**Hand-over note: enclosed mobile cobot cell**

I visited an integrator that builds small automation for one customer at a time, mostly machine shops and training centres. They want a ready robot cell, arm included, from one house, and will add fixtures, gripper and program themselves. They expect to take 60 a year. Every user fits different equipment later, so it must accept additions without drilling.

**Site**
- Rolls through a door 1,000 mm wide and 2,200 mm high; stands in a bay of 1,200 x 1,000 mm.
- 200 kg at most, empty.
- Stands firm where the floor is out by 3 mm.
- One 230 V socket, standard C13 lead, 1,000 W at most.

**Work**
- Work surface 750 to 950 mm above the floor. It carries 1,000 N of fixtures, held by M6 screws, and leads must pass through it.
- The operator loads from the front every few minutes with both hands full. Clear opening at least 750 mm wide and 800 mm high.
- Parts are checked by a camera from above.

**Arm**
- Six axes, 5 kg including gripper, centred up to 100 mm beyond the tool face.
- Tool face to ISO 9409-1-50-4-M6.
- Reaches 750 mm from its own axis with the tool pointing down.
- Repeats within ±0.1 mm.
- IP54, with no leads outside it to snag parts.
- A failed joint must be exchangeable on site.

**Safety**
- The arm must be at rest before a hand can reach it (ISO 13855), with stops to ISO 10218-1. Nobody may reach in from the other sides, but trainees must see in.

We have machining, assembly and wiring here. Within reach are moulders, foundries, forges, sheet-metal and welding shops, extruders, plastics and printing firms, electronics assemblers and coaters.

**Design reasoning**

## What the bay, the door and the arm demand

The bay and door suggest a table of 1,000 x 800 mm, which leaves room for swivelling casters and a stop button. The heaviest case is 193 kg of cell, 102 kg of fixtures and 5 kg at the tool face. If the cell rocks on two diagonal feet, with fixtures and payload over one of them, that foot takes 193 / 2 + 107 = 204 kg of the 250 its caster may carry.

For the arm, the worst pose is full stretch with the tool canted outward. With links of 400 and 330, 120 to the flange axis and 102 to the tool face, the load hangs 730 + √(120² + 202²) = 965 mm from the shoulder.

## Four choices that set the layout

| Question | Chosen | Alternative | Why it loses |
|---|---|---|---|
| Front guard | Light curtain | Interlocked door | The operator's hands are full at every load |
| Frame | Slotted aluminium profile | Welded 40 x 40 x 3 steel tube | 1.3 kg/m more over 19 m of single profile is 25 kg: 218 kg in all. No slots for later equipment |
| Arm position | Table, rear left | Hung from the hood | A 100 N swing moves four 965 mm posts 0.24 mm, even clamped at both ends |
| Joint gearing | Strain wave, 100:1 | Planetary | One arcminute of backlash is 0.25 mm at 850 mm |

The arm stands 278 left of the table's middle and 212 behind it. Its axis is then 592 behind the beams, against 380 from the middle, and its foot leaves the work area free.

## Keeping hands and arm apart

The curtain resolves 14 mm. Its window starts 4 above the table and ends 5 below the hood, so no hand passes under or over it. Curtain 15, relay 15, board 1 and brake 20 ms make 51 ms before the brakes bite.

At 250 mm/s I estimate 115 ms to standstill. A hand covers 2,000 x 0.115 = 230 mm; with the arm's run-on, the arm must stay 260 behind the beams. At 750 mm/s it is 480. Safe limits in the controller enforce this by zone. Two contactors in series and a run line each remove all torque.

The other three sides are 5 mm polycarbonate in soft channels. A rear pane 939 wide grows 939 x 42e-6 x 30 = 1.2 mm more than the frame over 30 K; the channels give 1 mm at each side. Its height of 972 grows as much, with 1 mm free at the head only, so the soft channel must yield the last 0.2.

## A frame that takes later additions

Cabinet posts are 80 x 40, the other uprights and rails 40 x 40. M8 screws in the rail ends hook behind the slot lips of the next profile, and a key reaches them through 7 mm holes. There is no welding jig, and any free slot takes a swing-in nut later.

The table is 12 mm plate: that leaves depth for blind M6 threads from below, drilled 10.8. It has 42 tapped M6 holes, of which the rear pane's sill covers two, and eight lidded cable openings. Under 1,000 N in its largest free field (626 x 706) it sags about 0.4 mm; over the middle of an 826 mm rail, hinged ends would give 1.5 mm. Two 80 x 40 bearers lie directly under the arm's four M8 bolts. At 150 N m across the diagonal, a bolt takes 150 / 0.127 = 1.2 kN.

Levelling casters combine wheel and foot. The foot goes 14 mm to the floor and 4 further.

## Six joints from one kind of cartridge

Motor, brake, reducer, encoders and driver board form one cartridge, in three sizes of 85, 70 and 56 mm. It is tested on the bench and exchanged whole. Encoders read both motor and output.

| Axis | Needs, N m | Rated / peak, N m | Brake at joint, N m |
|---|---|---|---|
| 1 | 65 | 87 / 150 | 140 |
| 2 | 88 | 87 / 150 | 140 |
| 3 | 42 | 52 / 90 | 70 |
| 4 | 13 | 10 / 28 | 20 |
| 5 | 10.5 | 10 / 28 | 20 |
| 6 | acceleration only | 10 / 28 | 20 |

- **Axis 1:** about 7.5 kg m², brought to 100°/s in 0.2 s, is 7.5 x 8.7.
- **Axis 2:** the load gives 49 x 0.965 = 47; the links, estimated at 9.8 kg, add 41.
- **Axis 3:** 49 x 0.565 = 28, plus 14 for forearm and wrist.
- **Axis 4:** 49 x 0.235 = 11.5, plus the wrist.
- **Axis 5:** 49 x 0.202 = 9.9, plus about 0.6 for wrist head and flange.

The large motor gives 1.25 x 100 x 0.7 = 87 N m. Crossed rollers in each reducer carry the tilt; axis 1's see about 90 N m at rest and up to axis 2's peak of 150 in motion, to be confirmed against the supplier's moment rating.

Wires run through a sleeve in each hollow shaft and, but for those to the foot and the tool, plug into the next board under a cover. They lie loose between one grip and one plug, so twist spreads over their length.

## What each piece is made from at 60 cells a year

| Pieces | Material | Process and what it asks |
|---|---|---|
| Posts, rails, bearers | 6063-T6 | Sawn, drilled, tapped; square ends |
| Table | 6061-T6 | Routed from ground plate |
| Cabinet and hood sheets, switch tray | DC01, 1.5 | Laser, some folded, powder coated |
| Floor, mounting plate, drip cover | Galvanised DX51D | Laser, folded where needed |
| Caster plates | S235, 12 | Laser, countersunk, tapped M12 |
| Panes | Polycarbonate, 5 | Routed |
| Lids; small arm covers | PA12 | Powder printed, no tool |
| Long arm covers | ABS | Vacuum formed, 3 mm |
| Six arm castings | A356, T6 | Sand cast with cores; bores and cover seats milled |
| Tool flange, motor cups, shields | 6061-T6 | Turned, drilled |
| Shafts, thrust rings | C45 | Turned; shaft journals ground |
| Cable sleeves | Stainless 304 | Sawn tube, ground |
| Curtain brackets | 6061-T6 | Milled, anodised black |
| Socket plate in the arm's foot | 5052-H32, 3 | Laser, countersunk |
| Driver and tool boards | FR4 | Assembled boards |

Sand casting suits 60 sets: cores give closed hollow links, which milling from solid can't, and the patterns stay simple beside a die.

Bought: reducers, motors, brakes, encoders, bearings, seals, curtain, camera, lamp, controller, supplies, switchgear and casters.

## Power below, leads out of the way

The 230 V units, except inlet and main switch, sit on their own rail under a drip cover, because swarf and coolant can fall through the tapped holes. One cable rises through the table into a socket under the arm's foot. Camera and lamp leads come down ducts at the rear posts and pass split bushes in the corner lids.

## Building it, and getting a joint out again

1. Load the profiles with nuts and end screws; build the lower frame, casters, floor and electrics.
2. Close the frame at the top, then add the table with its upper posts.
3. Slide the panes in from above and close them with the hood rails; add camera, lamp and curtain.
4. Bring the finished arm in through the front and bolt it down on two dowels.
5. Fit roof and sheets last.

A cartridge comes out after the link it drives. Axis 1 needs the arm off the table, axis 2 needs axis 1 out first, and the wrist comes apart from the flange inward.

## Check against the brief

- **Door and bay:** met. 862 deep and 1,062 wide with casters turned outward and the stop button included; 1,998 high. It passes the door of 1,000 x 2,200 sideways, and the bay offers 1,200 x 1,000.
- **Mass, 200 kg:** 193 kg estimated, only 7 under the limit; to be weighed. Profiles are 53, sheet steel 66, table 24, panes 14, arm 14 and all else 22.
- **Floor out by 3 mm:** met, 4.
- **Socket and 1,000 W:** the C14 inlet takes the lead. Motors at full rating give 675 W and controller logic, lamp, curtain and camera draw 37; the smaller loads, the tool and all losses are to be tested. All motors at once would take 675 / 48 = 14 A, plus losses, through a 12 A fuse, so the controller must cap their total; that cap isn't set yet.
- **Surface height:** met, 867 in a range of 750 to 950.
- **1,000 N, M6, leads:** met, with 0.4 mm of sag in the plate and at most 1.5 mm over a rail.
- **Opening:** met, 858 between the bars and 965 high, where 750 and 800 are asked.
- **Camera, view and closed sides:** met as drawn: the lens looks down from 941 above the table, and clear panes close three sides from table to hood. Whether a pane stays in its 6 mm sill when someone leans on it isn't shown; its bending must be worked out, and the grip deepened if it slips.
- **Later additions without drilling:** met by slots and tapped holes.
- **5 kg at 100 mm:** to be tested. The joints hold it within every peak torque, but at worst axis 4 exceeds its continuous rating by 3 N m, axis 2 by 1 and axis 5 by about 0.5. Long holds there need a thermal test. If it fails, the brakes must take the long holds, or these three joints need stronger cartridges; how long the buyer holds a load there is still to be asked. Axis 4's motor itself gives 0.2 x 100 x 0.7 = 14 N m; the 10 is its reducer's rating, and the reducer's limit for mean torque must still be checked against the 13. At full stretch axis 2 must also start more gently than axis 1: 88 + 65 N m would pass its peak of 150.
- **Tool face:** met, four M6 on a circle of 50, centring diameters 63 and 31.5, one 6 mm dowel hole.
- **Reach 750:** met by the arm itself, 848 with the tool face at table height. Inside the cell the safe limits allow 750 only toward the front right corner, at low speed.
- **±0.1 mm and IP54:** to be tested.
- **No outside leads:** met.
- **Joint exchange on site:** met, though axis 2 means dismantling axis 1 as well.
- **Stopping before a hand arrives:** to be tested on the first cell. For ISO 10218-1 the stop is category 0 as drawn; the performance level of the whole chain, from curtain to brakes, must still be calculated.

The main price of the open front is depth. Of 758 mm between beams and rear pane, 463 is usable at 250 mm/s and only about 160 at 750 mm/s.

design.py (build123d, millimetres) builds the pieces and their assembly, and ends with product, the parts list, where each made piece names the folder of its shop programs. Its other words: bodies: what moves as one, the first standing still; joins: how the copies of a body hold; joints: a tree, each at 0 in the pose drawn; couples: gears, screws, belts and cables; rolls: how it runs on the floor; cables: drawn only; order: each copy with the way it comes from, and how far; show: about six seconds of the product at work; along: threaded on before the wire is fixed; carries: the load of its use; yearly: how many are made in a year; spec: the ratings, loads, sizes and flows of such a product; drives: what moves each axis; tools: tool points with their payload; unit: two parts of one bought reducer or screw. Part 1 of 4:

FILE: design.py
"""Enclosed mobile cobot cell: a six-axis arm on a drilled table, in a profile frame on casters."""

import math
from collections import defaultdict
from functools import cache
from types import SimpleNamespace as Sizes

from build123d import *


# ---------------------------------------------------------------- sizes of the cell
CELL_W, CELL_D = 1000, 800
PROFILE, PROFILE_R, CORE_D = 40, 4, 6.8  # slotted profile, series 40, slot 8
SLOT_W, SLOT_LIP, SLOT_ROOM, SLOT_WING, SLOT_FLOOR_W, SLOT_DEPTH = 8.2, 4.5, 20.4, 7.7, 10, 12.7
CORNER_VOID, CORNER_VOID_AT, WEB = 5, 15, 2.5
END_TAP, SHORT_TAP, KEY_HOLE = 22, 14, 7  # M8 in the cores; holes for the key that tightens the end screws
HALF = PROFILE / 2

FRAME_Z, FRAME_H = 105, 750  # cabinet frame: underside and height
WIDTH_RAIL, DEPTH_RAIL = 826, 706
FRAME_X, FRAME_Y = WIDTH_RAIL / 2 + 2 * PROFILE, DEPTH_RAIL / 2 + PROFILE
FRAME_TOP = FRAME_Z + FRAME_H
LOW_Z, MID_Z, HIGH_Z = FRAME_Z + HALF, FRAME_Z + FRAME_H / 2, FRAME_TOP - HALF
TABLE_SCREWS_X, TABLE_SCREWS_Y = (-170, 170), (-170, 170)  # from below
TABLE_SCREW_BORE = 11

TABLE_T, TABLE_R = 12, 4
TABLE_Z = FRAME_TOP + TABLE_T
GRID_PITCH, GRID_COUNT = (90, 253), (10, 3)
TABLE_SQUARES = [((0, 245), 100), ((0, 245), 40), ((100, 330), 100)]  # middle and side of further M6 patterns
TABLE_PAIR = [(-362, 170), (-362, 270)]
BLIND_TAP, BLIND_DRILL = 9.2, 10.8
POST_SCREW_BORE, POST_SCREW_DEEP = 15, 5
LID, LID_R, LID_T, LID_LEDGE, LID_DEEP, LID_RIB, LID_PLAY = 80, 4, 3, 4, 11, 3, 0.6
LID_X, LID_Y = (-413, -105, 105, 413), (-323, 323)
LID_HOLE, LID_HOLE_AT, CORDSET_D = 18, 22, 6  # each corner lid passes an M12 or RJ45 plug, and a split bush then grips the lead
DUCT, DUCT_WALL, DUCT_END, DUCT_Y = 10, 1, 70, 370  # behind each rear post's edge, for the leads from the hood

POST_H = 1125
POST_X, POST_Y = CELL_W / 2 - HALF, CELL_D / 2 - HALF
HOOD_H = 160
HOOD_TOP = TABLE_Z + POST_H
HOOD_Z = HOOD_TOP - HOOD_H
HOOD_LOW, HOOD_HIGH = HOOD_Z + HALF, HOOD_TOP - HALF
HOOD_WIDTH_RAIL, HOOD_DEPTH_RAIL = CELL_W - 2 * PROFILE, CELL_D - 2 * PROFILE
HOOD_SCREW_X, HOOD_SCREW_Y = 160, 340

SHEET, SHEET_HOLE, SHEET_GAP = 1.5, 6, 0.5
BEND_R = SHEET
SHEET_Z = FRAME_Z - 2  # lower edge of the cabinet sheets
SHEET_H = FRAME_TOP - SHEET_GAP - SHEET_Z
SEAM_X = 455  # the side sheets fold round the corners to here
VENT_L, VENT_W, VENT_PITCH, VENT_COUNT, VENT_Z = 60, 4, (80, 12), (3, 6), (230, 740)  # rear sheet
VENT_X = -270
INLET_AT, INLET_CUT, INLET_SCREWS = (395, 260), (28, 32), 40  # IEC 60320 C14 with fuse drawer
TRAY_AT, TRAY_W, TRAY_H, TRAY_DEEP, TRAY_LAP = (60, 660), 300, 220, 60, 5  # left side
TRAY_PITCH, TRAY_GRID_X, BUTTON_HOLE = 60, -45, 22.5  # IEC 60947-5-1 holes of 22
TRAY_GRID = {"Main switch": (-1, 1), "Mode switch": (0, 1), "Start button": (1, 1), "Reset button": (1, 0),
             "Network socket": (-1, -1), "Signal socket": (0, -1), "Hand unit socket": (1, -1)}  # column and row
TRAY_HOLES = {piece: (TRAY_GRID_X + column * TRAY_PITCH, row * TRAY_PITCH) for piece, (column, row) in TRAY_GRID.items()}
OPERATORS = {"Main switch": (48, 30), "Mode switch": (26, 26), "Start button": (24, 20), "Reset button": (24, 20), "Stop button": (40, 38)}  # head and height
STOP_AT = (-170, 785)  # stands out from the left sheet, just under the table's edge
HAND_UNIT, HAND_UNIT_AT, HAND_STOP_AT, HAND_MAGNET = (60, 140, 38), (95, 20), 40, (20, 3)  # parked in the tray; at work it sticks to the cabinet's front
FLOOR_SCREWS = [(-300, -1), (300, -1), (-300, 1)]  # x and side

PANE_T, PANE_GRIP, PANE_PLAY, SILL_GRIP, CHANNEL_H, BARB = 5, 9.5, 1, 6, 8, 0.6  # the play lets a pane grow with the heat
POST_CHANNEL = HOOD_LOW - 7 - TABLE_Z  # up to the head of the hood rail's end screw
PANE_H = HOOD_Z - TABLE_Z + PANE_GRIP + SILL_GRIP - CHANNEL_H

CASTER_X, CASTER_Y, CASTER_TRAIL = 450, 352, 46
WHEEL_D, WHEEL_W, CASTER_BODY_D = 63, 32, 83
CASTER_PLATE, CASTER_PLATE_T, CASTER_PLATE_BACK, CASTER_SINK = 80, 12, 3, 2
CASTER_H, STEM_TOP = FRAME_Z - CASTER_PLATE_T, FRAME_Z - 0.5  # the stem ends short of the post above it
CASTER_SCREWS = [(FRAME_X - HALF, FRAME_Y - HALF), (FRAME_X - 3 * HALF, FRAME_Y - HALF), (FRAME_X - HALF, FRAME_Y - 3.5 * HALF)]
GUSSET, GUSSET_W, GUSSET_T, GUSSET_HOLE = 40, 36, 5, 24

BAR_W, BAR_D, BAR_R, BAR_CAP, BAR_X = 22, 28, 8, 39, 440  # light curtain
BAR_Z, BAR_L = TABLE_Z + 1, 962
BAR_WINDOW, BAR_END, BAR_STEP = 8, 3, (4, 12)  # the window runs on through both caps; one cap of each bar is stepped at its back
BAR_SEAM, BAR_SEAM_AT, BAR_LAMP_L = 0.8, 5, 9  # a seam runs down the other cap, and one parts a signal lamp from each end of the window
BRACKET, BRACKET_LEG, BRACKET_BACK, BRACKET_Z = 44, 30, 6, (1040, 1660)
BRACKET_SLOT, BRACKET_SLOT_L, BRACKET_SLOT_AT, BRACKET_PITCH, BRACKET_R, BAR_PLAY = 13, 19, 16, 19, 1, 0.6
BRACKET_SLOT_R, BRACKET_SCREWS = 2.5, 21  # the windows' square ends keep the cutter's round, and the screws behind them stand a slot nut apart
CAMERA_AT, CAMERA, CAMERA_Z, CAMERA_R = (132, 0), (50, 44, 60), 1814, 4
CAMERA_GROOVE, CAMERA_GROOVES, CAMERA_GROOVE_PITCH = (2, 4), 3, 10
CAMERA_RAIL_Y = CAMERA_AT[1] + CAMERA[1] / 2 + HALF
LAMP_X, LAMP_Y, LAMP, LAMP_ROUND, LAMP_BLEND, LAMP_SCREWS, LAMP_GAP, LAMP_GRIP = -6, 218, (212, 100, 14), 124, 20, 170, 6, 8

BOARD_X, BOARD_W, BOARD_T, BOARD_FOOT = 110, 500, 2, 34  # mounting plate of the electrics
BOARD_Y, BOARD_Z = DEPTH_RAIL / 2 - BOARD_T, FRAME_Z + PROFILE + SHEET
BOARD_SCREWS = (BOARD_X - 200, BOARD_X + 200)
MAINS_Z, CONTROL_Z, DIN_L, DIN_PITCH, DIN_SCREWS = 660, 430, 320, 125, 3  # two IEC 60715 rails, 35 x 7.5: one for 230 V, one for 24 and 48 V
DRIP_W, DRIP_DEEP, DRIP_H, DRIP_Z, DRIP_FLANGE, DRIP_SCREW_Z = 340, 190, 210, 775, 25, 15  # cover of the 230 V rail: closed above, open below
DRIP_VENTS, DRIP_VENT_Z = (4, 6), 70
RIVET_NUT_D, RIVET_NUT_L = 6, 10
CONTROLLER, CONTROLLER_AT, CONTROLLER_SCREWS = (200, 55, 120), (BOARD_X, 240), (216, 90)
EARTH_AT, REAR_EARTH_AT, TRAY_EARTH_AT = (330, 470), (385, 330), (TRAY_GRID_X - TRAY_PITCH, 0)  # earth points on bare metal
FRONT_EARTH_AT, RIGHT_EARTH_AT, TABLE_EARTH_AT, FRAME_EARTH_Y = (370, 330), (200, 400), (345, 170), 240
RING_W, RING_H, RING_T, RING_L, HARNESS_Y = 60, 50, 3, 12, 90  # rings under the bearers carry the wires to the left side

# ---------------------------------------------------------------- sizes of the arm
ARM_AT = (-278, 212)
SHOULDER_H, UPPER_L, FORE_L, WRIST_OFFSET, WRIST_L, FLANGE_L = 240, 400, 330, 135, 120, 102
BASE_TURN, SHOULDER_LEAN, ELBOW_BEND = -23.6, 39, 100.7
UPPER_OFFSET, FORE_OFFSET = 150, 18  # from axis 1 to the widest line of each long link
SEAM_2, SEAM_3, SEAM_4 = 65, 60, 80  # from axis 1, along the parallel axes
SEAM_1, SEAM_5, SEAM_6 = 90, 50, 67  # from axes 2, 4 and 5
GAP = 0.5  # at each turning seam
WALL, COVER_T, LIP_IN, BACK_IN, LIP_H, RIM_H, WINDOW_L = 4, 3, 8.5, 9, 10, 5, 75  # a long link is a closed tube between its two windows
# A cover's seat is milled: the ledge under its edge, the lip as far as SEAT_W, and the pads that it is screwed to. Elsewhere it clears the raw casting.
COVER_PLAY, COVER_GAP, SEAT_W, SEAT_R, SCREW_PAD, PAD_PLAY = 2, 0.5, 5, 2, 8, 0.1
GASKET_T, GASKET_AT = 3, (1.5, 4.5)  # squeezed by a third

FOOT, FOOT_H, FOOT_BOLTS, FOOT_RECESS, FOOT_SEAT, FOOT_DOWELS, FOOT_DOWEL_DEEP = 132, 24, 90, 15, 18, 116, 7
FOOT_SLOT_L = 7  # one dowel places the foot by a hole, and the other clocks it by a slot along the line of both
BASE_H = SHOULDER_H - SEAM_1 - GAP
BASE_FLARE = [(FOOT_H, FOOT / 2, 1.6), (46, 54, 1.3), (75, 49, 0.9), (143, 48, math.sqrt(0.5))]  # height, half width, fullness
BASE_BOSS, BASE_RING_H, BASE_MOUTH = 25, 10, 86
BASE_RIB, BASE_RIB_AT = 20, 50  # a round rib inside each corner feeds the floor's heavy rim as the casting freezes
SOCKET_PLATE_D, SOCKET_PLATE_T, SOCKET_PLATE_PCD, SOCKET_THREAD, SOCKET_PASS = 106, 3, 96, 20, 40
BAND_T, BAND_PROUD, BAND_W, BAND_6_AT = 1.2, 0.5, 6, 47

# A mitre: half width, depth toward the barrel, depth of the cover's crown, inner blend, outer round.
SHOULDER = Sizes(mitres=[(47.5, 47.5, 47.5, 14, 30)], necks=[(SEAM_2 - GAP, 47.5)], end=(SEAM_1, 47.5), edge=7, cover_to=48)
UPPER = Sizes(mitres=[(51, 33, 40, 25, 42), (46, 33, 38, 25, 40)], necks=[(UPPER_OFFSET - SEAM_2, 47.5), (UPPER_OFFSET - SEAM_3 - GAP, 42)], length=UPPER_L, edge=5, cover_to=None)
FORE = Sizes(mitres=[(43, 33, 42, 8, 36), (35.5, 30, 36, 16, 30)], necks=[(SEAM_3 - FORE_OFFSET, 42), (SEAM_4 - FORE_OFFSET, 35)], length=FORE_L, edge=13, cover_to=None)
WRIST = Sizes(mitres=[(36.5, 36.5, 36.5, 10, 16)], necks=[(WRIST_OFFSET - SEAM_4 - GAP, 35)], end=(SEAM_5, 35), edge=13, cover_to=27)
HEAD_R, HEAD_TOP, HEAD_BAND, HEAD_SKIRT, HEAD_EDGE, HEAD_BLENDS = 35, 54, 43, 25, 4, (14, 6)  # second wrist body
HEAD_NECK = WRIST_L - SEAM_5 - GAP
COVER_CORNER, LUG_W, LUG_OVER, COVER_SINK = 6, 14, 7, 0.25
UPPER_SCREWS = [(x, z) for x in (2, 134, 266, 398) for z in (-38, 38)] + [(-40, 0)]  # along and across the link
FORE_SCREWS = [(x, z * side) for x, z in ((55, 29), (165, 26), (275, 23)) for side in (-1, 1)]
SHOULDER_SCREWS = [(x, z * side) for x, z in ((27, 40), (-28, 28)) for side in (-1, 1)]
WRIST_SCREWS = [(-22, 17), (12, -21)]
HEAD_SCREWS = [(-55, 8), (-55, -30)]  # degrees round the cap and height
FLUTE_R, FLUTE_DEEP = 12, 0.9
UPPER_FLUTES = [(0, -20, 375), (-12, -20, 365), (12, -20, 365), (-23, -15, 350), (23, -15, 350)]  # across, from, to
HEAD_FLUTES, HEAD_FLUTE_PITCH, HEAD_FLUTE_SPAN, HEAD_FLUTE_R = 7, 13, (-40, 20), 8
LIGHT_RING_D, LIGHT_RING_W, LIGHT_RING_T, KEYPAD_LEAD = 62, 5, 1, 6

TOOL_D, TOOL_FACE_D, TOOL_PCD, TOOL_RECESS, TOOL_RECESS_DEEP, TOOL_THREAD_DEEP, TOOL_DOWEL_DEEP = 68, 63, 50, 31.5, 6, 10, 8  # ISO 9409-1-50-4-M6
TOOL_PILOT_L, TOOL_BEVEL = 6, 1.5  # the face's 63 is the standard's h8 centring diameter
TOOL_CAP_T, TOOL_ROOM_D, TOOL_ROOM_TOP = 2, 28, 16  # a cap in the recess closes the room in which the tool lead is plugged in
TOOL_SOCKET_Z, TOOL_SOCKET_HOLE, TOOL_SOCKET_DEEP, TOOL_PLUG, TOOL_PLUG_NOSE = 12.5, 7, 9, (6.5, 5), (5, 4)

# Joint cartridges in three sizes; z = 0 is the seat in the housing and +z the output side
FIT, LEAD_IN, CUP_FLANGE, PILOT, SKIRT_PLAY, SEAL_W, SEAL_DEEP, SEAL_SQUEEZE = 0.04, 0.5, 3, 2, 1, 2.5, 2, 0.6
JOURNAL_PRESS, DOWEL_PRESS, RUBBER_PRESS, DOWEL_IN, DOWEL_DEEP = 0.01, 0.02, 0.4, 6, 4.5  # journals are ground to k5
DOWEL_PLAY = 0.02  # an output ring's h8 dowel slides in and is bonded, which spares the crossed rollers a press
PILOT_FIT, SEAT_RELIEF = 0.02, 0.5  # the reducer centres on the shield's pilot; the housing centres only the cup's flange
END_FLOAT, FLOAT_STOP, DISC_FLOAT = 0.2, 0.7, 0.5  # the rotor meets a stop behind its wave washer; the brake disc slides on its flat
THRUST_T, THRUST_NOSE, THRUST_RELIEF, WASHER_T = 1, 0.8, 0.3, 1  # a ring takes the wave washer's force past the bearing's seal to its outer ring
COLLAR, SLEEVE_SEAL = 3, (4, 3)  # over the rotor's seat; over the sleeve, and wide
CUP_DOWEL, CUP_DOWEL_ANGLE, CUP_DOWEL_HOLE = (3, 6), 60, (3.1, 4)  # clocks a cartridge in its housing
BUSH_L, BUSH_COLLAR, GUIDE_WALL, GUIDE_COLLAR = 3, 2, 0.5, 1
STANDOFF, TOOL_STANDOFF, READER_BOSS, PCB_T, FLAT, SHAFT_EDGE = 6, 18, 3, 1.6, 0.7, 0.3
LEAD_BORE, LEAD_WALL = 3.4, 1.5  # the motor's lead passes the brake behind a wall
# No target butts on anything: a setting plate on the standoffs holds both 0.5 +- 0.05 from the reader's place while their compound cures.
TARGET_GAP, TARGET_T, TARGET_APART, TARGET_SET, TARGET_HUB = 0.5, 2, 1, 0.5, 4


def cartridge(**sizes):
    """The sizes of one cartridge, with the heights of its stack."""
    s = Sizes(**sizes)
    s.journal, s.bearing_d, s.bearing_w, s.inner_d = s.bearing[1:]
    s.seal_d, s.seal_w = s.shaft_seal
    s.spline_z = CUP_FLANGE + s.shield
    s.pilot_z = s.spline_z + PILOT
    s.ring_z = s.pilot_z + s.spline
    s.ring_top = s.ring_z + s.ring
    s.top = s.ring_top + PILOT + 1
    s.seal_z = s.pilot_z - 1 - s.seal_w
    s.front_z = s.seal_z - 0.5 - s.bearing_w
    s.stator_top = s.front_z - 0.5 + s.nest  # the end winding reaches over the front bearing's boss
    s.stator_l = s.stack + 2 * s.winding
    s.stator_z = s.stator_top - s.stator_l
    s.stack_z = s.stator_z + s.winding
    s.collar_z, s.wall_z = s.stator_z, s.stator_z - 1
    s.thrust_z = s.wall_z - s.bearing_w - THRUST_T
    s.washer_z = s.thrust_z - WASHER_T
    s.rear_z = s.washer_z - 1
    s.brake_z = s.rear_z - s.brake_l
    s.reader_z = s.brake_z - STANDOFF
    s.steady_d, s.steady_w = s.steady[1:]  # the small bearing that steadies the sleeve's free end
    s.steady_z = s.reader_z + TARGET_GAP + TARGET_T + TARGET_APART
    s.tail_z = s.steady_z + s.steady_w + 2 * TARGET_SET
    s.hub_z = s.tail_z + TARGET_HUB
    s.board_z = s.reader_z - PCB_T - READER_BOSS
    s.parts_z = s.board_z - PCB_T
    s.sleeve_z, s.sleeve_top = s.reader_z - 1, s.top - BUSH_L - 0.5
    s.step_z, s.nose_z = s.pilot_z + 0.2, s.ring_z - 0.5
    s.end_d, s.seat_d = s.journal - 1, s.inner_d - 0.4
    s.lip_d, s.washer_d = s.inner_d + 1, s.bearing_d - 2 * FLOAT_STOP
    s.chamber_d = s.pcb.pcd - 5  # round the brake disc
    s.lead_r = s.chamber_d / 2 + LEAD_WALL + LEAD_BORE / 2
    return s


# A board has one socket for the lead that comes, and a row of holes for its own lead, which goes through the sleeve and ends in one plug.
# poles: of the socket; wires, wire_d, bundle: of its own lead; mouth and holes_r: radii of the socket's mouth and of the inner holes
LARGE_PCB = Sizes(name="large", d=58, hole=8, pcd=50, poles=8, wires=8, wire_d=1.5, bundle=5.5, mouth=25, holes_r=14, hole_pitch=3.7, bridge_y=20.75, lead_y=24.7)
MIDDLE_PCB = Sizes(name="middle", d=54, hole=8, pcd=46, poles=8, wires=6, wire_d=1.3, bundle=4, mouth=23, holes_r=14, hole_pitch=3.3, bridge_y=18.75, lead_y=22.7)
SMALL_PCB = Sizes(name="small", d=40, hole=6, pcd=33, poles=6, wires=6, wire_d=1.3, bundle=4, mouth=18, holes_r=13, hole_pitch=3.3, bridge_y=13.25, lead_y=17.2)
TOOL_PCB = Sizes(name="tool", d=SMALL_PCB.d, hole=SMALL_PCB.hole, pcd=SMALL_PCB.pcd, poles=0, wires=8, wire_d=1.1, sockets_r=12.5, pitch=2.5, feed_hole=3.5, feed_r=6.5)
# Motors: 15 to 17 kPa in the air gap at their rated torque, which gives the joint's at 70% efficiency. Brakes hold 1.5 times the worst load, and slip under the reducer's peak.
# The wave washers press harder than the wave generator's thrust at peak torque (120, 90 and 40 N). Each has three waves; the two narrow ones are nested springs, whose two turns share the load.
SIZE_25 = cartridge(size=25, od=85, pcd=75, bolt=4, bolt_l=50, sunk=6.5, bolts=12, out_bolts=8, shelf=10, shield=3, pilot_d=68, spline=10, ring=30, pitch_d=63.5, output_d=62, race=17,
                    out_pcd=48, out_bolt=5, out_l=16, grip=7, dowel=4, dowel_r=24, pass_d=16, cup_d=66, stator_d=62, stack=28, winding=4, nest=4, rotor_d=41, brake_d=61, brake_l=16,
                    bearing=("6804", 20, 32, 7, 23.8), shaft_seal=(26, 4), preload=150, washer_turns="one turn", bore=12, sleeve=(10, 1), steady=("6700", 15, 4), targets=(44, 30), pcb=LARGE_PCB, rated=87, peak=150, motor="220 W 1.25 N m", brake="1.4 N m",
                    grams=dict(spline=185, outer=440, flex=60, inner=330, wave=150, stator=330, rotor=170, brake=240, disc=25, encoder=24))
SIZE_20 = cartridge(size=20, od=70, pcd=62, bolt=3, bolt_l=40, sunk=8, bolts=12, out_bolts=8, shelf=8, shield=3, pilot_d=55, spline=8, ring=26, pitch_d=51, output_d=50, race=15,
                    out_pcd=38, out_bolt=4, out_l=16, grip=7, dowel=4, dowel_r=19, pass_d=14, cup_d=55, stator_d=51, stack=28, winding=4, nest=2, rotor_d=34, brake_d=53, brake_l=14,
                    bearing=("6803", 17, 26, 5, 19.9), shaft_seal=(23, 3), preload=110, washer_turns="two nested turns", bore=12, sleeve=(10, 1), steady=("6700", 15, 4), targets=(38, 26), pcb=MIDDLE_PCB, rated=52, peak=90, motor="130 W 0.75 N m", brake="0.7 N m",
                    grams=dict(spline=115, outer=280, flex=40, inner=190, wave=80, stator=230, rotor=120, brake=160, disc=18, encoder=18))
SIZE_14 = cartridge(size=14, od=56, pcd=48, bolt=3, bolt_l=30, sunk=9, bolts=6, out_bolts=6, shelf=8, shield=2, pilot_d=40, spline=6, ring=20, pitch_d=36, output_d=36, race=12,
                    out_pcd=24, out_bolt=3, out_l=12, grip=6, dowel=3, dowel_r=14.5, pass_d=14, cup_d=41, stator_d=38, stack=12, winding=3, nest=0, rotor_d=25, brake_d=39, brake_l=12,
                    bearing=("6802", 15, 24, 5, 17.9), shaft_seal=(21, 3), preload=50, washer_turns="two nested turns", bore=10, sleeve=(8, 1), steady=("MR128", 12, 3.5), targets=(27, 18), pcb=SMALL_PCB, rated=10, peak=28, motor="35 W 0.2 N m", brake="0.2 N m",
                    grams=dict(spline=72, outer=170, flex=20, inner=80, wave=30, stator=65, rotor=23, brake=70, disc=8, encoder=9))
RATIO, SPEED = 100, 100
CLEAR = {2.5: 2.9, 3: 3.4, 4: 4.5, 5: 5.5, 6: 6.6, 8: 9}  # clearance holes, ISO 273
COUNTERBORE = {3: 6, 4: 8, 5: 10}
PITCH = {2.5: 0.45, 3: 0.5, 4: 0.7, 5: 0.8, 6: 1, 8: 1.25, 12: 1.75}
SUNK_HEAD = 2.24  # ISO 10642: head over thread
STANDOFF_ANGLES, CLAMP_ANGLES = (90, 210, 330), (0, 180)
MOTOR_LEAD_ANGLE, BRAKE_LEAD_X = 270, -6.5  # the leads are soldered into a row of holes beside the bridge
SOCKET_ANGLE, HOLES_ANGLE = 30, 150
PLUG_PITCH, PLUG_PINS, PLUG_OUT, PLUG_ROWS = 3, 8.92, 7.7, (2.2, 5.2)  # Micro-Fit 3.0, lying: pins behind the mouth, plug beyond it, rows over the board
PEG_D, PEG_AT, PEGS = 3, 4.6, {6: (0,), 8: (-2.35, 2.35)}  # its pegs: behind the mouth, and across by the number of poles


def joint(s, sink, mouth, out, socket_way, face, back, face_x):
    """A cartridge sunk in its housing's mouth, and the output face in the link that it drives, each in that piece's coordinates.
    socket_way: where its board's socket looks, so that the plug lies in the window under the cover."""
    reach, x_dir = s.top - sink - GAP, socket_way.rotate(Axis((0, 0, 0), out), -SOCKET_ANGLE)
    return Sizes(s=s, sink=sink, reach=reach, seat=Plane(Vector(mouth) - Vector(out) * sink, x_dir, out), face=Plane(Vector(face) - Vector(back) * reach, face_x, back))


X, Y, Z = Vector(1, 0, 0), Vector(0, 1, 0), Vector(0, 0, 1)
J1 = joint(SIZE_25, 6, X * SEAM_1, X, -Y, Z * BASE_H, Z, X)
J2 = joint(SIZE_25, 29, Y * UPPER.necks[0][0], Y, X, Y * SHOULDER.necks[0][0], Y, X)
J3 = joint(SIZE_20, 36, (UPPER_L, UPPER.necks[1][0], 0), Y, -X, Y * FORE.necks[0][0], Y, X)
J4 = joint(SIZE_14, 20, (FORE_L, FORE.necks[1][0], 0), Y, -X, Y * WRIST.necks[0][0], Y, X)
J5 = joint(SIZE_14, 6, X * SEAM_5, X, -Y, X * HEAD_NECK, X, Z)
J6 = joint(SIZE_14, 24, Y * SEAM_6, Y, -X, Z * (FLANGE_L - SEAM_6 - GAP), Z, X)

# ---------------------------------------------------------------- shared shapes
UP = (Align.CENTER, Align.CENTER, Align.MIN)
DOWN = (Align.CENTER, Align.CENTER, Align.MAX)
FAR = 80  # outside any link
ROUND = math.sqrt(0.5)  # the weight that makes a conic a quarter circle


def polar(r, angle, z=0):
    return Vector(r * math.cos(math.radians(angle)), r * math.sin(math.radians(angle)), z)


def beside(angle, r, across, z=0):
    """A point r along a radius, and to its left."""
    return polar(r, angle, z) + polar(across, angle + 90)


def circle_of(pcd, count, z=0):
    """A bolt circle, with a gap between two bolts on +x."""
    return [polar(pcd / 2, (k + 0.5) * 360 / count, z) for k in range(count)]


def section(points, plane=Plane.XY):
    """The half section of a turned shape, from (diameter, height) pairs, about the plane's z."""
    return Face(Wire.make_polygon([plane.from_local_coords((d / 2, 0, z)) for d, z in points]))


def axis_of(plane):
    return Axis(plane.origin, plane.z_dir)


def block(low, high):
    return Solid.make_box(*(Vector(high) - Vector(low)), Plane(low))


def rod(d, start, way, length):
    return Solid.make_cylinder(d / 2, length, Plane(start, z_dir=way))


def screw_hole(d, plane, depth, over=0.5):
    """A countersunk clearance hole for ISO 10642, going down from the plane."""
    head = SUNK_HEAD * d
    return Solid.revolve(section([(0, over), (head + 2 * over, over), (CLEAR[d], (CLEAR[d] - head) / 2), (CLEAR[d], -depth), (0, -depth)], plane), 360, axis_of(plane))


def skin(runs):
    """A smooth solid through closed sections of four conic quarters. A section is (four points, four corners, fullness);
    a run lists (section, weight): two for a straight, three for a bend, four for a flare."""
    def quarter(ring, k):
        points, corners, full = ring
        return [points[k], corners[k], points[(k + 1) % 4]], [1, full, 1]

    faces = [Face.make_bezier_surface([quarter(ring, k)[0] for ring, _ in run], [[w * v for v in quarter(ring, k)[1]] for ring, w in run]) for run in runs for k in range(4)]
    for ring in (runs[0][0][0], runs[-1][-1][0]):
        faces.append(Face(Wire([Edge.make_bezier(*quarter(ring, k)[0], weights=quarter(ring, k)[1]) for k in range(4)])))
    return Solid(Shell(faces)).fix()


def oval(inner, side, outer):
    """A link's section through its inner line, its widest line (on +z) and its outer line."""
    inner, side, outer = Vector(inner), Vector(side), Vector(outer)
    rise = Z * side.Z
    return [inner, side, outer, side - rise * 2], [inner + rise, outer + rise, outer - rise, inner - rise], ROUND


@cache
def _tube(mitres, necks, length, end, inset, past):
    stations, radii = [], []
    for x, way, (wide, deep, crown, blend, round_), (y, r) in zip((0, length), (1, -1), mitres, necks):
        mouth = [(x + way * (r - inset), y + past, 0), (x, y + past, r - inset), (x - way * (r - inset), y + past, 0)]
        mitre = [(x + way * (wide - inset), deep - inset, 0), (x, 0, wide - inset), (x - way * (wide - inset), inset - crown, 0)]
        stations += [mouth, mitre][::way]
        radii.append((blend + inset, (blend + round_) / 2, round_ - inset))
    if end:
        x, r = end[0] + past, end[1] - inset
        stations.append([(x, r, 0), (x, 0, r), (x, -r, 0)])
    stations = [[Vector(p) for p in station] for station in stations]
    runs, last = [], stations[0]
    for before, mitre, after, radius in zip(stations, stations[1:], stations[2:], radii):
        start, stop = ([m + (p - m).normalized() * r for m, p, r in zip(mitre, other, radius)] for other in (before, after))
        runs += [[(oval(*last), 1), (oval(*start), 1)], [(oval(*start), 1), (oval(*mitre), ROUND), (oval(*stop), 1)]]
        last = stop
    return skin(runs + [[(oval(*last), 1), (oval(*stations[-1]), 1)]])


def tube(link, inset=0, past=0):
    """A link's body: a tube along x that turns into its barrels, along +y, through rounded mitres. inset gives the rooms inside it."""
    return _tube(tuple(link.mitres), tuple(link.necks), getattr(link, "length", 0), getattr(link, "end", None), inset, past)


def on_crown(link, x, z):
    """The plane that touches a link's cover side at x along and z across it."""
    point, normal = min(tube(link).find_intersection_points(Axis((x, 0, z), Y)), key=lambda hit: hit[0].Y)
    normal = normal if normal.Y < 0 else -normal
    return Plane(point, Y.cross(normal), normal) if abs(normal.Y) < 0.99 else Plane(point, z_dir=normal)


def cover_zone(link, inset=0, back=None):
    """All that lies on the cover's side of its ledge, and further from it than inset; back: another inset along the barrels."""
    reach = link.cover_to - inset if link.cover_to else link.length + FAR
    with BuildPart() as zone:
        add(block((-FAR, -FAR, -FAR), (reach, -link.edge - (back or inset), FAR)))
        if link.cover_to:
            fillet(zone.edges().filter_by(Axis.Z).sort_by(Axis((0, 0, 0), (1, 1, 0)))[-1], COVER_CORNER if back else COVER_CORNER - inset)
    return zone.part


def plug(plane, z, radius):
    """Metal that fills a barrel from height z of a joint's plane to its mouth."""
    return rod(2 * radius, plane.from_local_coords((0, 0, z)), plane.z_dir, 80)


def seat_section(j):
    """Bore for a cartridge: the shelf that it is screwed to, the H7 seat of its flange, the relief round its reducer, and the recess of the seam seal."""
    s, seal_z, relief = j.s, j.sink - SEAL_DEEP, j.s.od + SEAT_RELIEF
    return section([(0, -s.shelf - 1), (s.cup_d + 1, -s.shelf - 1), (s.cup_d + 1, 0), (s.od, 0), (s.od, CUP_FLANGE), (relief, CUP_FLANGE), (relief, seal_z - LEAD_IN), (relief + 2 * LEAD_IN, seal_z),
                    (s.od + 2 * SEAL_W, seal_z), (s.od + 2 * SEAL_W, j.sink + 1), (0, j.sink + 1)], j.seat)


def seat_holes(j):
    at, inward = j.seat.from_local_coords, -j.seat.z_dir
    return [rod(j.s.bolt, at(p), inward, j.s.shelf + 1) for p in circle_of(j.s.pcd, j.s.bolts)] + [rod(CUP_DOWEL_HOLE[0], at(polar(j.s.pcd / 2, CUP_DOWEL_ANGLE)), inward, CUP_DOWEL_HOLE[1])]


def face_section(j):
    """Skirt round the reducer, H7 pilot for its output ring, and the way for the cables."""
    s, skirt = j.s, j.s.od + 2 * SKIRT_PLAY
    return section([(0, -s.grip - 2), (s.pass_d, -s.grip - 2), (s.pass_d, 0), (s.output_d, 0), (s.output_d, PILOT - LEAD_IN), (s.output_d + 2 * LEAD_IN, PILOT), (skirt, PILOT),
                    (skirt, j.reach - LEAD_IN), (skirt + 2 * LEAD_IN, j.reach), (skirt + 2 * LEAD_IN, j.reach + 1), (0, j.reach + 1)], j.face)


def face_holes(j, spot=1.5):
    """Holes and spot faces of the output screws, and the blind dowel hole."""
    s, at, inward = j.s, j.face.from_local_coords, -j.face.z_dir
    holes = [rod(CLEAR[s.out_bolt], at(p), inward, s.grip + 1) for p in circle_of(s.out_pcd, s.out_bolts)]
    spots = [rod(COUNTERBORE[s.out_bolt], at(p), inward, spot) for p in circle_of(s.out_pcd, s.out_bolts, -s.grip)]
    return holes + spots + [rod(s.dowel, at((s.dowel_r, 0, 0)), inward, DOWEL_DEEP)]


# ---------------------------------------------------------------- castings of the arm
LINK_PARTS = {  # shape, cartridges that it houses, cartridges that drive it, cover screws
    "shoulder": (SHOULDER, [J1], [J2], SHOULDER_SCREWS), "upper": (UPPER, [J2, J3], [], UPPER_SCREWS),
    "fore": (FORE, [J4], [J3], FORE_SCREWS), "wrist": (WRIST, [J5], [J4], WRIST_SCREWS)}


@cache
def cover_screws(name):
    link, _, _, spots = LINK_PARTS[name]
    return [on_crown(link, x, z) for x, z in spots]


def link_room(link, seats, faces):
    """The hollow of a link: a thin wall, which steps in under the cover, and solid barrel ends."""
    with BuildPart() as room:
        add(tube(link, WALL, 1))
        add(cover_zone(link, -RIM_H), mode=Mode.SUBTRACT)
        add(tube(link, LIP_IN if link.cover_to else BACK_IN, 2))
        add([plug(j.seat, -j.s.shelf, j.s.od / 2 + 22) for j in seats] + [plug(j.face, -j.s.grip - 1, j.s.od / 2 + 22) for j in faces], mode=Mode.SUBTRACT)
    return room.part


def link_window(link, screws):
    """The openings under a cover, one behind each barrel, less a lug for each screw."""
    with BuildPart() as window:
        add(cover_zone(link, SEAT_W + 1, LIP_H))
        if not link.cover_to:
            add(block((WINDOW_L, -FAR, -FAR), (link.length - WINDOW_L, 0, FAR)), mode=Mode.SUBTRACT)
        for screw in screws:
            middle = screw.origin - screw.z_dir * (COVER_T + LIP_IN) / 2
            across = Vector(screw.z_dir.X, 0, screw.z_dir.Z).normalized()
            with Locations(Plane(middle - (Y + across) * LUG_OVER, Y, across)):
                Box(LUG_OVER - middle.Y, LUG_W, 2 * LUG_W, align=(Align.MIN, Align.CENTER, Align.MIN), mode=Mode.SUBTRACT)
    return window.part


def with_pads(lip, under_cover, screws):
    """A lip with a pad for each cover screw, which reaches to the cover's inside."""
    with BuildPart() as padded:
        add(lip)
        for screw in screws:
            add(rod(SCREW_PAD, screw.origin, -screw.z_dir, LIP_IN - 1) & under_cover)
    return padded.part


def link_lip(link, screws, stock=0):
    """What a cover sits on; stock: on its pads."""
    return with_pads(tube(link, COVER_T + COVER_PLAY, 3), tube(link, COVER_T + PAD_PLAY - stock, 3), screws)


def link_casting(link, seats, faces, screws):
    """A hollow link with its cover's seat."""
    with BuildPart() as rebate:
        add(cover_zone(link))
        add(link_lip(link, screws), mode=Mode.SUBTRACT)
        if link.cover_to:
            fillet(rebate.edges(Select.NEW), SEAT_R)
    with BuildPart() as casting:
        add(tube(link))
        for cut in (rebate.part, link_window(link, screws), link_room(link, seats, faces)):
            add(cut, mode=Mode.SUBTRACT)
    return casting.part


def machined(casting, seats, faces, screws):
    """A casting with its cartridge seats, output faces and the M3 threads of its cover."""
    with BuildPart() as piece:
        add(casting)
        for j in seats:
            revolve(seat_section(j), axis_of(j.seat), mode=Mode.SUBTRACT)
            add(seat_holes(j), mode=Mode.SUBTRACT)
        for j in faces:
            revolve(face_section(j), axis_of(j.face), mode=Mode.SUBTRACT)
            add(face_holes(j), mode=Mode.SUBTRACT)
        if screws:
            add([rod(3, screw.origin, -screw.z_dir, LIP_IN + 2) for screw in screws], mode=Mode.SUBTRACT)
    return piece.part


def machined_link(name):
    link, seats, faces = LINK_PARTS[name][:3]
    return machined(link_casting(link, seats, faces, cover_screws(name)), seats, faces, cover_screws(name))


def make_shoulder():
    return machined_link("shoulder")


def make_upper_arm():
    return machined_link("upper")


def make_forearm():
    return machined_link("fore")


def make_wrist():
    return machined_link("wrist")


def head_neck(stock=0):
    """The neck of the second wrist body, which flares into its column."""
    r, (below, above) = HEAD_R - 0.4, HEAD_BLENDS
    mouth = oval(*((HEAD_NECK + stock, y, z) for y, z in ((HEAD_R, 0), (0, HEAD_R), (-HEAD_R, 0))))
    start = oval((r + below, HEAD_R, 0), (10, 0, r), (r + above, -HEAD_R, 0))
    corner = oval((r, HEAD_R, 0), (2, 0, r), (r, -HEAD_R, 0))
    stop = oval((r, HEAD_R + below, 0), (-2, 0, r), (r, -HEAD_R - above, 0))
    inside = oval((-6, 20, 0), (-6, 0, 25), (-6, -20, 0))
    return skin([[(mouth, 1), (start, 1)], [(start, 1), (corner, ROUND), (stop, 1)], [(stop, 1), (inside, 1)]])


def head_zone(inset=0):
    """What the second wrist's cap covers: the top, and the side away from the neck."""
    far, edge, band, skirt = 70, -HEAD_EDGE - inset, -HEAD_BAND - inset, HEAD_SKIRT - inset
    with BuildPart() as zone:
        with BuildSketch() as outline:
            Polygon((-far, -far), (far, -far), (far, band), (edge, band), (edge, skirt), (-far, skirt), align=None)
            for y, radius in ((band, COVER_CORNER + inset), (skirt, COVER_CORNER - inset)):
                fillet(outline.vertices().sort_by_distance((edge, y))[0], radius)
        extrude(amount=far, both=True)
    return zone.part


def head_screws():
    return [Plane(Vector(0, y, 0) + way * HEAD_R, z_dir=way) for angle, y in HEAD_SCREWS for way in [Vector(-math.cos(math.radians(angle)), 0, math.sin(math.radians(angle)))]]


def head_body(stock=0):
    with BuildPart() as body:
        add(rod(2 * HEAD_R, (0, -HEAD_TOP, 0), Y, HEAD_TOP + SEAM_6 + stock))
        add(head_neck(stock))
        revolve(section([(HEAD_BAND_D, BAND_6_AT), (3 * HEAD_R, BAND_6_AT), (3 * HEAD_R, BAND_6_AT + BAND_W), (HEAD_BAND_D, BAND_6_AT + BAND_W)], Plane((0, 0, 0), Z, Y)), Axis.Y, mode=Mode.SUBTRACT)
    return body.part


def head_column(inset):
    return rod(2 * (HEAD_R - inset), (0, COVER_T + COVER_PLAY - HEAD_TOP, 0), Y, 100)


def head_lip(stock=0):
    return with_pads(head_column(COVER_T + COVER_PLAY), head_column(COVER_T + PAD_PLAY - stock), head_screws())


def head_rooms():
    """Column, neck, and the way in for the output screws, less a lug for each of the cap's screws."""
    with BuildPart() as window:
        add(block((-HEAD_R - 5, -HEAD_TOP - 5, -HEAD_R - 5), (-HEAD_EDGE - LIP_H - 2, HEAD_SKIRT - SEAT_W - 1, HEAD_R + 5)))
        add([rod(LUG_W, screw.origin, -screw.z_dir, LIP_IN + 2) for screw in head_screws()], mode=Mode.SUBTRACT)
    return [rod(2 * (HEAD_R - LIP_IN), J6.seat.origin - Y * J6.s.shelf, -Y, HEAD_TOP + SEAM_6 - J6.sink),
            rod(2 * (HEAD_R - LIP_IN - 2), J5.face.origin - X * (J5.s.grip + 1), -X, HEAD_R), window.part]


def head_casting():
    with BuildPart() as rebate:
        add(head_zone())
        add(head_lip(), mode=Mode.SUBTRACT)
        fillet(rebate.edges(Select.NEW), SEAT_R)
    with BuildPart() as casting:
        add(head_body())
        for cut in (rebate.part, *head_rooms()):
            add(cut, mode=Mode.SUBTRACT)
    return casting.part


HEAD_BAND_D = 2 * (HEAD_R + BAND_PROUD - BAND_T)


def make_wrist_head():
    return machined(head_casting(), [J6], [J5], head_screws())


def base_body(inset=0, low=0, high=BASE_H):
    """The column on its square foot."""
    def ring(z, half, full):
        return [polar(half - inset, 90 * k, z) for k in range(4)], [polar((half - inset) * math.sqrt(2), 45 + 90 * k, z) for k in range(4)], full

    flare = [(ring(*row), 1) for row in BASE_FLARE]
    sole = ring(low, FOOT / 2 + 0.7, BASE_FLARE[0][2])  # draft on the foot
    top = ring(high, BASE_FLARE[-1][1] - 0.2, ROUND)
    return skin([[(sole, 1), flare[0]], flare, [flare[-1], (top, 1)]])


FOOT_HOLES = [(x * FOOT_BOLTS / 2, y * FOOT_BOLTS / 2) for x in (-1, 1) for y in (-1, 1)]
FOOT_SLOT_W = 6 + FIT
BASE_BAND_D = 2 * (BASE_FLARE[-1][1] + BAND_PROUD - BAND_T)


def base_room():
    with BuildPart() as room:
        add(base_body(WALL + 1))
        add(block((-FOOT, -FOOT, BASE_RING_H), (FOOT, FOOT, J1.face.origin.Z - J1.s.grip - 1)), mode=Mode.INTERSECT)
        with Locations(*FOOT_HOLES):
            Cylinder(BASE_BOSS / 2, BASE_H, align=UP, mode=Mode.SUBTRACT)
        with PolarLocations(BASE_RIB_AT, 4, 45):
            Cylinder(BASE_RIB / 2, BASE_H, align=UP, mode=Mode.SUBTRACT)
        Cylinder(BASE_MOUTH / 2, BASE_RING_H + 1, align=UP)
    return room.part


def base_outside(low=0, high=BASE_H):
    """The column with a cast scoop over each foot bolt."""
    with BuildPart() as outside:
        add(base_body(0, low, high))
        with Locations(*((x, y, FOOT_SEAT + 2) for x, y in FOOT_HOLES)):
            Cone(FOOT_RECESS / 2 + 0.3, FOOT_RECESS / 2 + 1.6, 70, align=UP, mode=Mode.SUBTRACT)
    return outside.part


def base_casting():
    with BuildPart() as casting:
        add(base_outside())
        add(base_room(), mode=Mode.SUBTRACT)
    return casting.part


def make_base():
    with BuildPart() as base:
        add(machined(base_casting(), [], [J1], []))
        revolve(section([(BASE_BAND_D, BASE_H - BAND_W), (FOOT, BASE_H - BAND_W), (FOOT, BASE_H), (BASE_BAND_D, BASE_H)]), Axis.Z, mode=Mode.SUBTRACT)
        Cylinder(SOCKET_PLATE_D / 2, SOCKET_PLATE_T, align=UP, mode=Mode.SUBTRACT)
        with Locations(*FOOT_HOLES):
            Cylinder(CLEAR[8] / 2, FOOT_SEAT, align=UP, mode=Mode.SUBTRACT)
            with Locations((0, 0, FOOT_SEAT)):
                Cylinder(FOOT_RECESS / 2, 3, align=UP, mode=Mode.SUBTRACT)
        with PolarLocations(SOCKET_PLATE_PCD / 2, 3, 90):
            Cylinder(3 / 2, BASE_RING_H + 1, align=UP, mode=Mode.SUBTRACT)
        with BuildSketch():
            with Locations(-X * FOOT_DOWELS / 2):
                Circle(6 / 2)
            with Locations(X * FOOT_DOWELS / 2):
                SlotOverall(FOOT_SLOT_L, FOOT_SLOT_W)
        extrude(amount=FOOT_DOWEL_DEEP, mode=Mode.SUBTRACT)
    return base.part


def make_socket_plate():
    with BuildPart() as plate:
        Cylinder(SOCKET_PLATE_D / 2 - 0.3, SOCKET_PLATE_T, align=UP)
        Hole(SOCKET_THREAD / 2 + 0.25)
        add([screw_hole(3, Plane(polar(SOCKET_PLATE_PCD / 2, a), z_dir=-Z), 4) for a in STANDOFF_ANGLES], mode=Mode.SUBTRACT)
    return plate.part


TOOL_SOCKET_L = (TOOL_D - TOOL_ROOM_D) / 2


def make_tool_flange():
    """Tool face on z = 0, to ISO 9409-1-50-4-M6."""
    high, ledge = FLANGE_L - SEAM_6 - GAP, TOOL_RECESS_DEEP + TOOL_CAP_T
    with BuildPart() as flange:
        revolve(section([(0, TOOL_ROOM_TOP), (TOOL_ROOM_D, TOOL_ROOM_TOP), (TOOL_ROOM_D, ledge), (TOOL_RECESS, ledge), (TOOL_RECESS, LEAD_IN), (TOOL_RECESS + 2 * LEAD_IN, 0),
                         (TOOL_FACE_D - 2 * LEAD_IN, 0), (TOOL_FACE_D, LEAD_IN), (TOOL_FACE_D, TOOL_PILOT_L), (TOOL_D - 2 * TOOL_BEVEL, TOOL_PILOT_L),
                         (TOOL_D, TOOL_PILOT_L + TOOL_BEVEL), (TOOL_D, high), (0, high)]), Axis.Z)
        revolve(face_section(J6), Axis.Z, mode=Mode.SUBTRACT)
        add(face_holes(J6, spot=TOOL_ROOM_TOP), mode=Mode.SUBTRACT)
        add([rod(6, p, Z, TOOL_THREAD_DEEP) for p in circle_of(TOOL_PCD, 4)], mode=Mode.SUBTRACT)
        add(rod(6, X * TOOL_PCD / 2, Z, TOOL_DOWEL_DEEP), mode=Mode.SUBTRACT)
        socket = Vector(-TOOL_D / 2, 0, TOOL_SOCKET_Z)
        add([rod(TOOL_SOCKET_HOLE, socket, X, TOOL_SOCKET_L + 1), rod(8, socket, X, TOOL_SOCKET_DEEP)], mode=Mode.SUBTRACT)
    return flange.part


# ---------------------------------------------------------------- covers of the arm
def flute(start, stop, normal, radius, grow=0):
    """A spindle that cuts a lens-shaped flute between two points of a surface."""
    length = (stop - start).length
    lie = Plane(start + normal * (radius - FLUTE_DEEP), (stop - start).cross(normal), stop - start)
    tip, middle = radius + grow - 1.3 * FLUTE_DEEP, radius + grow
    with BuildPart() as spindle:
        with BuildSketch(Plane(lie.origin, lie.z_dir, lie.y_dir)):
            with BuildLine():
                ThreePointArc((-0.07 * length, tip), (length / 2, middle), (1.07 * length, tip))
                Polyline((-0.07 * length, tip), (-0.07 * length, 0), (1.07 * length, 0), (1.07 * length, tip))
            make_face()
        revolve(axis=axis_of(lie))
    return spindle.part


def upper_flutes(grow=0):
    cutters = []
    for z, start, stop in UPPER_FLUTES:
        a, b = on_crown(UPPER, 40, z + 0.01), on_crown(UPPER, 300, 0.92 * z + 0.01)
        way = (b.origin - a.origin) / 260
        cutters.append(flute(a.origin + way * (start - 40), a.origin + way * (stop - 40), a.z_dir, FLUTE_R, grow))
    return cutters


def cover_inside(link, flutes=lambda grow: []):
    """The room under a cover. A formed sheet shows its flutes on both sides."""
    with BuildPart() as room:
        add(tube(link, COVER_T, 1))
        for cutter in flutes(COVER_T):
            add(cutter, mode=Mode.SUBTRACT)
    return room.part


def cover_hole(screw):
    """A countersink that lets the head lie just under a cover's curved face."""
    head = SUNK_HEAD * 3
    return Solid.revolve(section([(0, 2), (head, 2), (head, 0), (CLEAR[3], (CLEAR[3] - head) / 2), (CLEAR[3], -COVER_T - 1), (0, -COVER_T - 1)], screw.offset(-COVER_SINK)), 360, axis_of(screw))


def link_cover(link, screws, flutes=lambda grow: []):
    with BuildPart() as cover:
        add(tube(link))
        add(cover_zone(link, COVER_GAP), mode=Mode.INTERSECT)
        add(cover_inside(link, flutes), mode=Mode.SUBTRACT)
        for cutter in [*flutes(0), *map(cover_hole, screws)]:
            add(cutter, mode=Mode.SUBTRACT)
    return cover.part


def make_shoulder_cover():
    return link_cover(SHOULDER, cover_screws("shoulder"))


def make_upper_arm_cover():
    return link_cover(UPPER, cover_screws("upper"), upper_flutes)


def make_forearm_cover():
    return link_cover(FORE, cover_screws("fore"))


def make_wrist_cover():
    return link_cover(WRIST, cover_screws("wrist"))

def make_head_cap():
    with BuildPart() as cap:
        add(rod(2 * HEAD_R, (0, -HEAD_TOP, 0), Y, HEAD_TOP + HEAD_SKIRT))
        fillet(cap.edges().filter_by(GeomType.CIRCLE).sort_by(Axis.Y)[0], COVER_T)
        add(rod(2 * (HEAD_R - COVER_T), (0, COVER_T - HEAD_TOP, 0), Y, 100), mode=Mode.SUBTRACT)
        add(head_zone(COVER_GAP), mode=Mode.INTERSECT)
        add(rod(KEYPAD_LEAD, (0, -HEAD_TOP, 0), Y, COVER_T), mode=Mode.SUBTRACT)
        add([cover_hole(screw) for screw in head_screws()], mode=Mode.SUBTRACT)
        for k in range(HEAD_FLUTES):
            angle = math.radians((k - (HEAD_FLUTES - 1) / 2) * HEAD_FLUTE_PITCH)
            out = Vector(-math.cos(angle), 0, math.sin(angle))
            add(flute(*(out * HEAD_R + Y * y for y in HEAD_FLUTE_SPAN), out, HEAD_FLUTE_R), mode=Mode.SUBTRACT)
    return cap.part


def gasket(body, zone):
    """Foam tape round a lip, at its free thickness. body(inset) is the link, and zone(inset) what its cover hides."""
    lip = COVER_T + COVER_PLAY
    with BuildPart() as tape:
        add(body(lip - GASKET_T))
        add(zone(GASKET_AT[0]), mode=Mode.INTERSECT)
        for cut in (zone(GASKET_AT[1]), body(lip)):
            add(cut, mode=Mode.SUBTRACT)
    return tape.part


def make_link_gasket(link):
    return gasket(lambda inset: tube(link, inset, 3), lambda inset: cover_zone(link, inset))


def make_head_gasket():
    return gasket(head_column, head_zone)


# ---------------------------------------------------------------- made pieces of a cartridge
def flange_holes(s, high):
    return [rod(CLEAR[s.bolt], p, Z, high) for p in circle_of(s.pcd, s.bolts)]


def cup_bore(s):
    """From the flange inward: the stator's seat and ledge, the seat and stop of the rear bearing and its thrust ring, and the wave washer's room."""
    ledge, stop_z = s.stator_d - 3, s.thrust_z - END_FLOAT
    return [(s.stator_d, CUP_FLANGE - LEAD_IN), (s.stator_d, s.stack_z), (ledge, s.stack_z), (ledge, s.wall_z), (s.bearing_d + 2 * LEAD_IN, s.wall_z), (s.bearing_d, s.wall_z - LEAD_IN),
            (s.bearing_d, stop_z), (s.washer_d, stop_z), (s.washer_d, s.washer_z), (s.lip_d, s.washer_z)]


def make_motor_cup(s):
    """Holds the stator and the rear bearing, and carries brake and board."""
    od = s.od - FIT
    with BuildPart() as cup:
        revolve(section([(s.lip_d, s.rear_z), (s.cup_d - 2 * LEAD_IN, s.rear_z), (s.cup_d, s.rear_z + LEAD_IN), (s.cup_d, 0), (od - 2 * LEAD_IN, 0), (od, LEAD_IN), (od, CUP_FLANGE),
                         (s.stator_d + 2 * LEAD_IN, CUP_FLANGE), *cup_bore(s)]), Axis.Z)
        add(flange_holes(s, CUP_FLANGE), mode=Mode.SUBTRACT)
        add([screw_hole(3, Plane(polar(s.pcd / 2, a), z_dir=-Z), CUP_FLANGE, 1) for a in CLAMP_ANGLES], mode=Mode.SUBTRACT)
        add(rod(CUP_DOWEL[0] - DOWEL_PRESS, polar(s.pcd / 2, CUP_DOWEL_ANGLE), Z, CUP_FLANGE), mode=Mode.SUBTRACT)
        add([rod(2.5, polar(s.pcb.pcd / 2, a, s.rear_z), Z, s.wall_z - s.rear_z) for a in STANDOFF_ANGLES], mode=Mode.SUBTRACT)
        lead, end = Plane(polar(s.lead_r, MOTOR_LEAD_ANGLE)), s.stator_z + 1
        revolve(section([(0, s.rear_z), (LEAD_BORE, s.rear_z), (LEAD_BORE, end), (0, end + 0.3 * LEAD_BORE)], lead), axis_of(lead), mode=Mode.SUBTRACT)
    return cup.part


def thrust_section(s):
    """From its rim over the nose, which bears on the outer ring alone, to the relief over the bearing's seal."""
    top, nose = s.thrust_z + THRUST_T, s.bearing_d - 2 * THRUST_NOSE
    return [(s.bearing_d - 0.1, s.thrust_z), (s.bearing_d - 0.1, top), (nose, top), (nose - 2 * THRUST_RELIEF, top - THRUST_RELIEF), (s.lip_d, top - THRUST_RELIEF), (s.lip_d, s.thrust_z)]


def make_thrust_ring(s):
    with BuildPart() as ring:
        revolve(section(thrust_section(s)), Axis.Z)
    return ring.part


def shield_bore(s):
    """From the motor's side inward: the seats of the front bearing and of the shaft seal, each with its shoulder."""
    shoulder, stop = s.front_z + s.bearing_w, s.seal_z + s.seal_w
    return [(s.bearing_d, s.front_z + LEAD_IN), (s.bearing_d, shoulder), (s.seal_d + 2 * SHAFT_EDGE, shoulder), (s.seal_d, shoulder + SHAFT_EDGE), (s.seal_d, stop), (s.journal + 2, stop)]


def make_bearing_shield(s):
    """Seals the motor cup against the reducer's grease, holds the front bearing, and centres the reducer on it."""
    od, spigot, boss, pilot = s.od - FIT, s.stator_d - FIT, s.bearing_d + 5, s.pilot_d - PILOT_FIT
    with BuildPart() as shield:
        revolve(section([(s.journal + 2, s.pilot_z), (pilot - 2 * LEAD_IN, s.pilot_z), (pilot, s.pilot_z - LEAD_IN), (pilot, s.spline_z), (od, s.spline_z), (od, CUP_FLANGE),
                         (spigot, CUP_FLANGE), (spigot, 1 + LEAD_IN), (spigot - 2 * LEAD_IN, 1), (boss, 1), (boss, s.front_z), (s.bearing_d + 2 * LEAD_IN, s.front_z), *shield_bore(s)]), Axis.Z)
        add(flange_holes(s, s.spline_z), mode=Mode.SUBTRACT)
        with PolarLocations(s.pcd / 2, 2):
            Hole(CLEAR[3] / 2)
    return shield.part


def make_rotor_shaft(s):
    """Hollow; the rotor stops on its collar, and a flat at each end drives the wave generator and the brake disc."""
    end, seat, c = s.end_d - FIT, s.seat_d - FIT, SHAFT_EDGE
    tail, journal = s.rear_z + 1, s.journal + JOURNAL_PRESS
    with BuildPart() as shaft:
        revolve(section([(s.bore, s.tail_z), (end - 2 * c, s.tail_z), (end, s.tail_z + c), (end, tail), (s.journal - 2 * c, tail), (journal, tail + c), (journal, s.wall_z), (seat, s.wall_z),
                         (seat, s.collar_z), (s.seat_d + COLLAR, s.collar_z), (s.seat_d + COLLAR, s.stack_z), (seat, s.stack_z), (seat, s.front_z - c), (seat - 2 * c, s.front_z),
                         (journal, s.front_z), (journal, s.step_z - c), (s.journal - 2 * c, s.step_z), (end, s.step_z), (end, s.nose_z - c), (end - 2 * c, s.nose_z), (s.bore, s.nose_z)]), Axis.Z)
        for low, high in ((s.tail_z, tail), (s.step_z, s.nose_z)):
            add(block((end / 2 - FLAT, -s.journal, low), (s.journal, s.journal, high)), mode=Mode.SUBTRACT)
    return shaft.part


def make_cable_sleeve(s):
    """Turns with the output, shields the wires from the motor shaft and carries the output encoder. One end butts in the output ring, and the other runs in a bearing."""
    d, wall = s.sleeve
    with BuildPart() as sleeve:
        with BuildSketch(Plane.XY.offset(s.sleeve_z)):
            Circle((d - FIT) / 2)
            Circle(d / 2 - wall, mode=Mode.SUBTRACT)
        extrude(amount=s.sleeve_top - s.sleeve_z)
        chamfer(sleeve.edges().filter_by(GeomType.CIRCLE).group_by(SortBy.RADIUS)[-1], SHAFT_EDGE)
    return sleeve.part


def make_board(pcb):
    """The bare board of a joint or of the tool; its sockets are on top."""
    with BuildPart() as board:
        with BuildSketch():
            Circle(pcb.d / 2)
            Circle(pcb.hole / 2, mode=Mode.SUBTRACT)
            if pcb is TOOL_PCB:
                with Locations(polar(pcb.feed_r, -HOLES_ANGLE)):
                    Circle(pcb.feed_hole / 2, mode=Mode.SUBTRACT)
            with Locations(*(polar(pcb.pcd / 2, -a) for a in STANDOFF_ANGLES)):
                Circle(2.7 / 2, mode=Mode.SUBTRACT)
            for across in PEGS.get(pcb.poles, ()):
                with Locations(beside(-SOCKET_ANGLE, pcb.mouth - PEG_AT, across)):
                    Circle(PEG_D / 2, mode=Mode.SUBTRACT)
        extrude(amount=PCB_T)
    return board.part


# ---------------------------------------------------------------- bought pieces of a cartridge
def make_ring(bore, outside, low, high):
    with BuildPart() as ring:
        revolve(section([(bore, low), (outside, low), (outside, high), (bore, high)]), Axis.Z)
    return ring.part


def with_flat(s, points, low, high):
    """A turned part whose bore has the flat of the rotor shaft, between two heights."""
    with BuildPart() as part:
        revolve(section(points), Axis.Z)
        with BuildSketch(Plane.XY.offset(low)):
            Circle(s.end_d / 2)
            with Locations((s.end_d / 2 - FLAT, 0)):
                Rectangle(s.end_d, s.end_d, align=(Align.MIN, Align.CENTER), mode=Mode.SUBTRACT)
        extrude(amount=high - low, mode=Mode.SUBTRACT)
    return part.part


def make_circular_spline(s):
    """Its H6 recess centres on the shield."""
    bore, recess_z = s.pitch_d + 0.1, s.pilot_z + 0.2
    with BuildPart() as spline:
        revolve(section([(s.pilot_d, s.spline_z), (s.od - FIT, s.spline_z), (s.od - FIT, s.ring_z), (bore, s.ring_z), (bore, recess_z), (s.pilot_d, recess_z)]), Axis.Z)
        add(flange_holes(s, s.ring_z), mode=Mode.SUBTRACT)
        with PolarLocations(s.pcd / 2, 2):
            Hole(3 / 2)
    return spline.part


def race(s, d):
    """The V of a crossed roller race at diameter d, going up; the rollers are drawn as a ridge of the output ring"""
    middle, r = (s.top - s.race + s.ring_top) / 2, s.race / 7
    return [(d, middle - r), (d + 2 * r, middle), (d, middle + r)]


def make_bearing_ring(s):
    bore, race_z = s.output_d + 0.1, s.top - s.race
    with BuildPart() as ring:
        revolve(section([(s.od - FIT, s.ring_top), (s.od - FIT, s.ring_z), (s.pitch_d + 3, s.ring_z), (s.pitch_d + 3, race_z + 1), (bore, race_z + 1), *race(s, bore), (bore, s.ring_top)]), Axis.Z)
        with Locations(*circle_of(s.pcd, s.bolts, s.ring_top)):
            CounterBoreHole(CLEAR[s.bolt] / 2, COUNTERBORE[s.bolt] / 2, s.sunk)
    return ring.part


def make_output_ring(s):
    """The sleeve is bonded in up to a step, and the wire guide sits beyond it."""
    d, bore, low = s.output_d - FIT, s.sleeve[0], s.top - s.race
    with BuildPart() as ring:
        revolve(section([(s.pcb.hole, s.top), (s.pcb.hole, s.sleeve_top), (bore, s.sleeve_top), (bore, low + LEAD_IN), (bore + 2 * LEAD_IN, low), (d, low), *race(s, d), (d, s.top - LEAD_IN), (d - 2 * LEAD_IN, s.top)]), Axis.Z)
        with Locations(*circle_of(s.out_pcd, s.out_bolts, s.top)):
            Hole(s.out_bolt / 2, s.out_l - s.grip + 2)
        with Locations((s.dowel_r, 0, s.top)):
            Hole((s.dowel + DOWEL_PLAY) / 2, DOWEL_IN)
    return ring.part
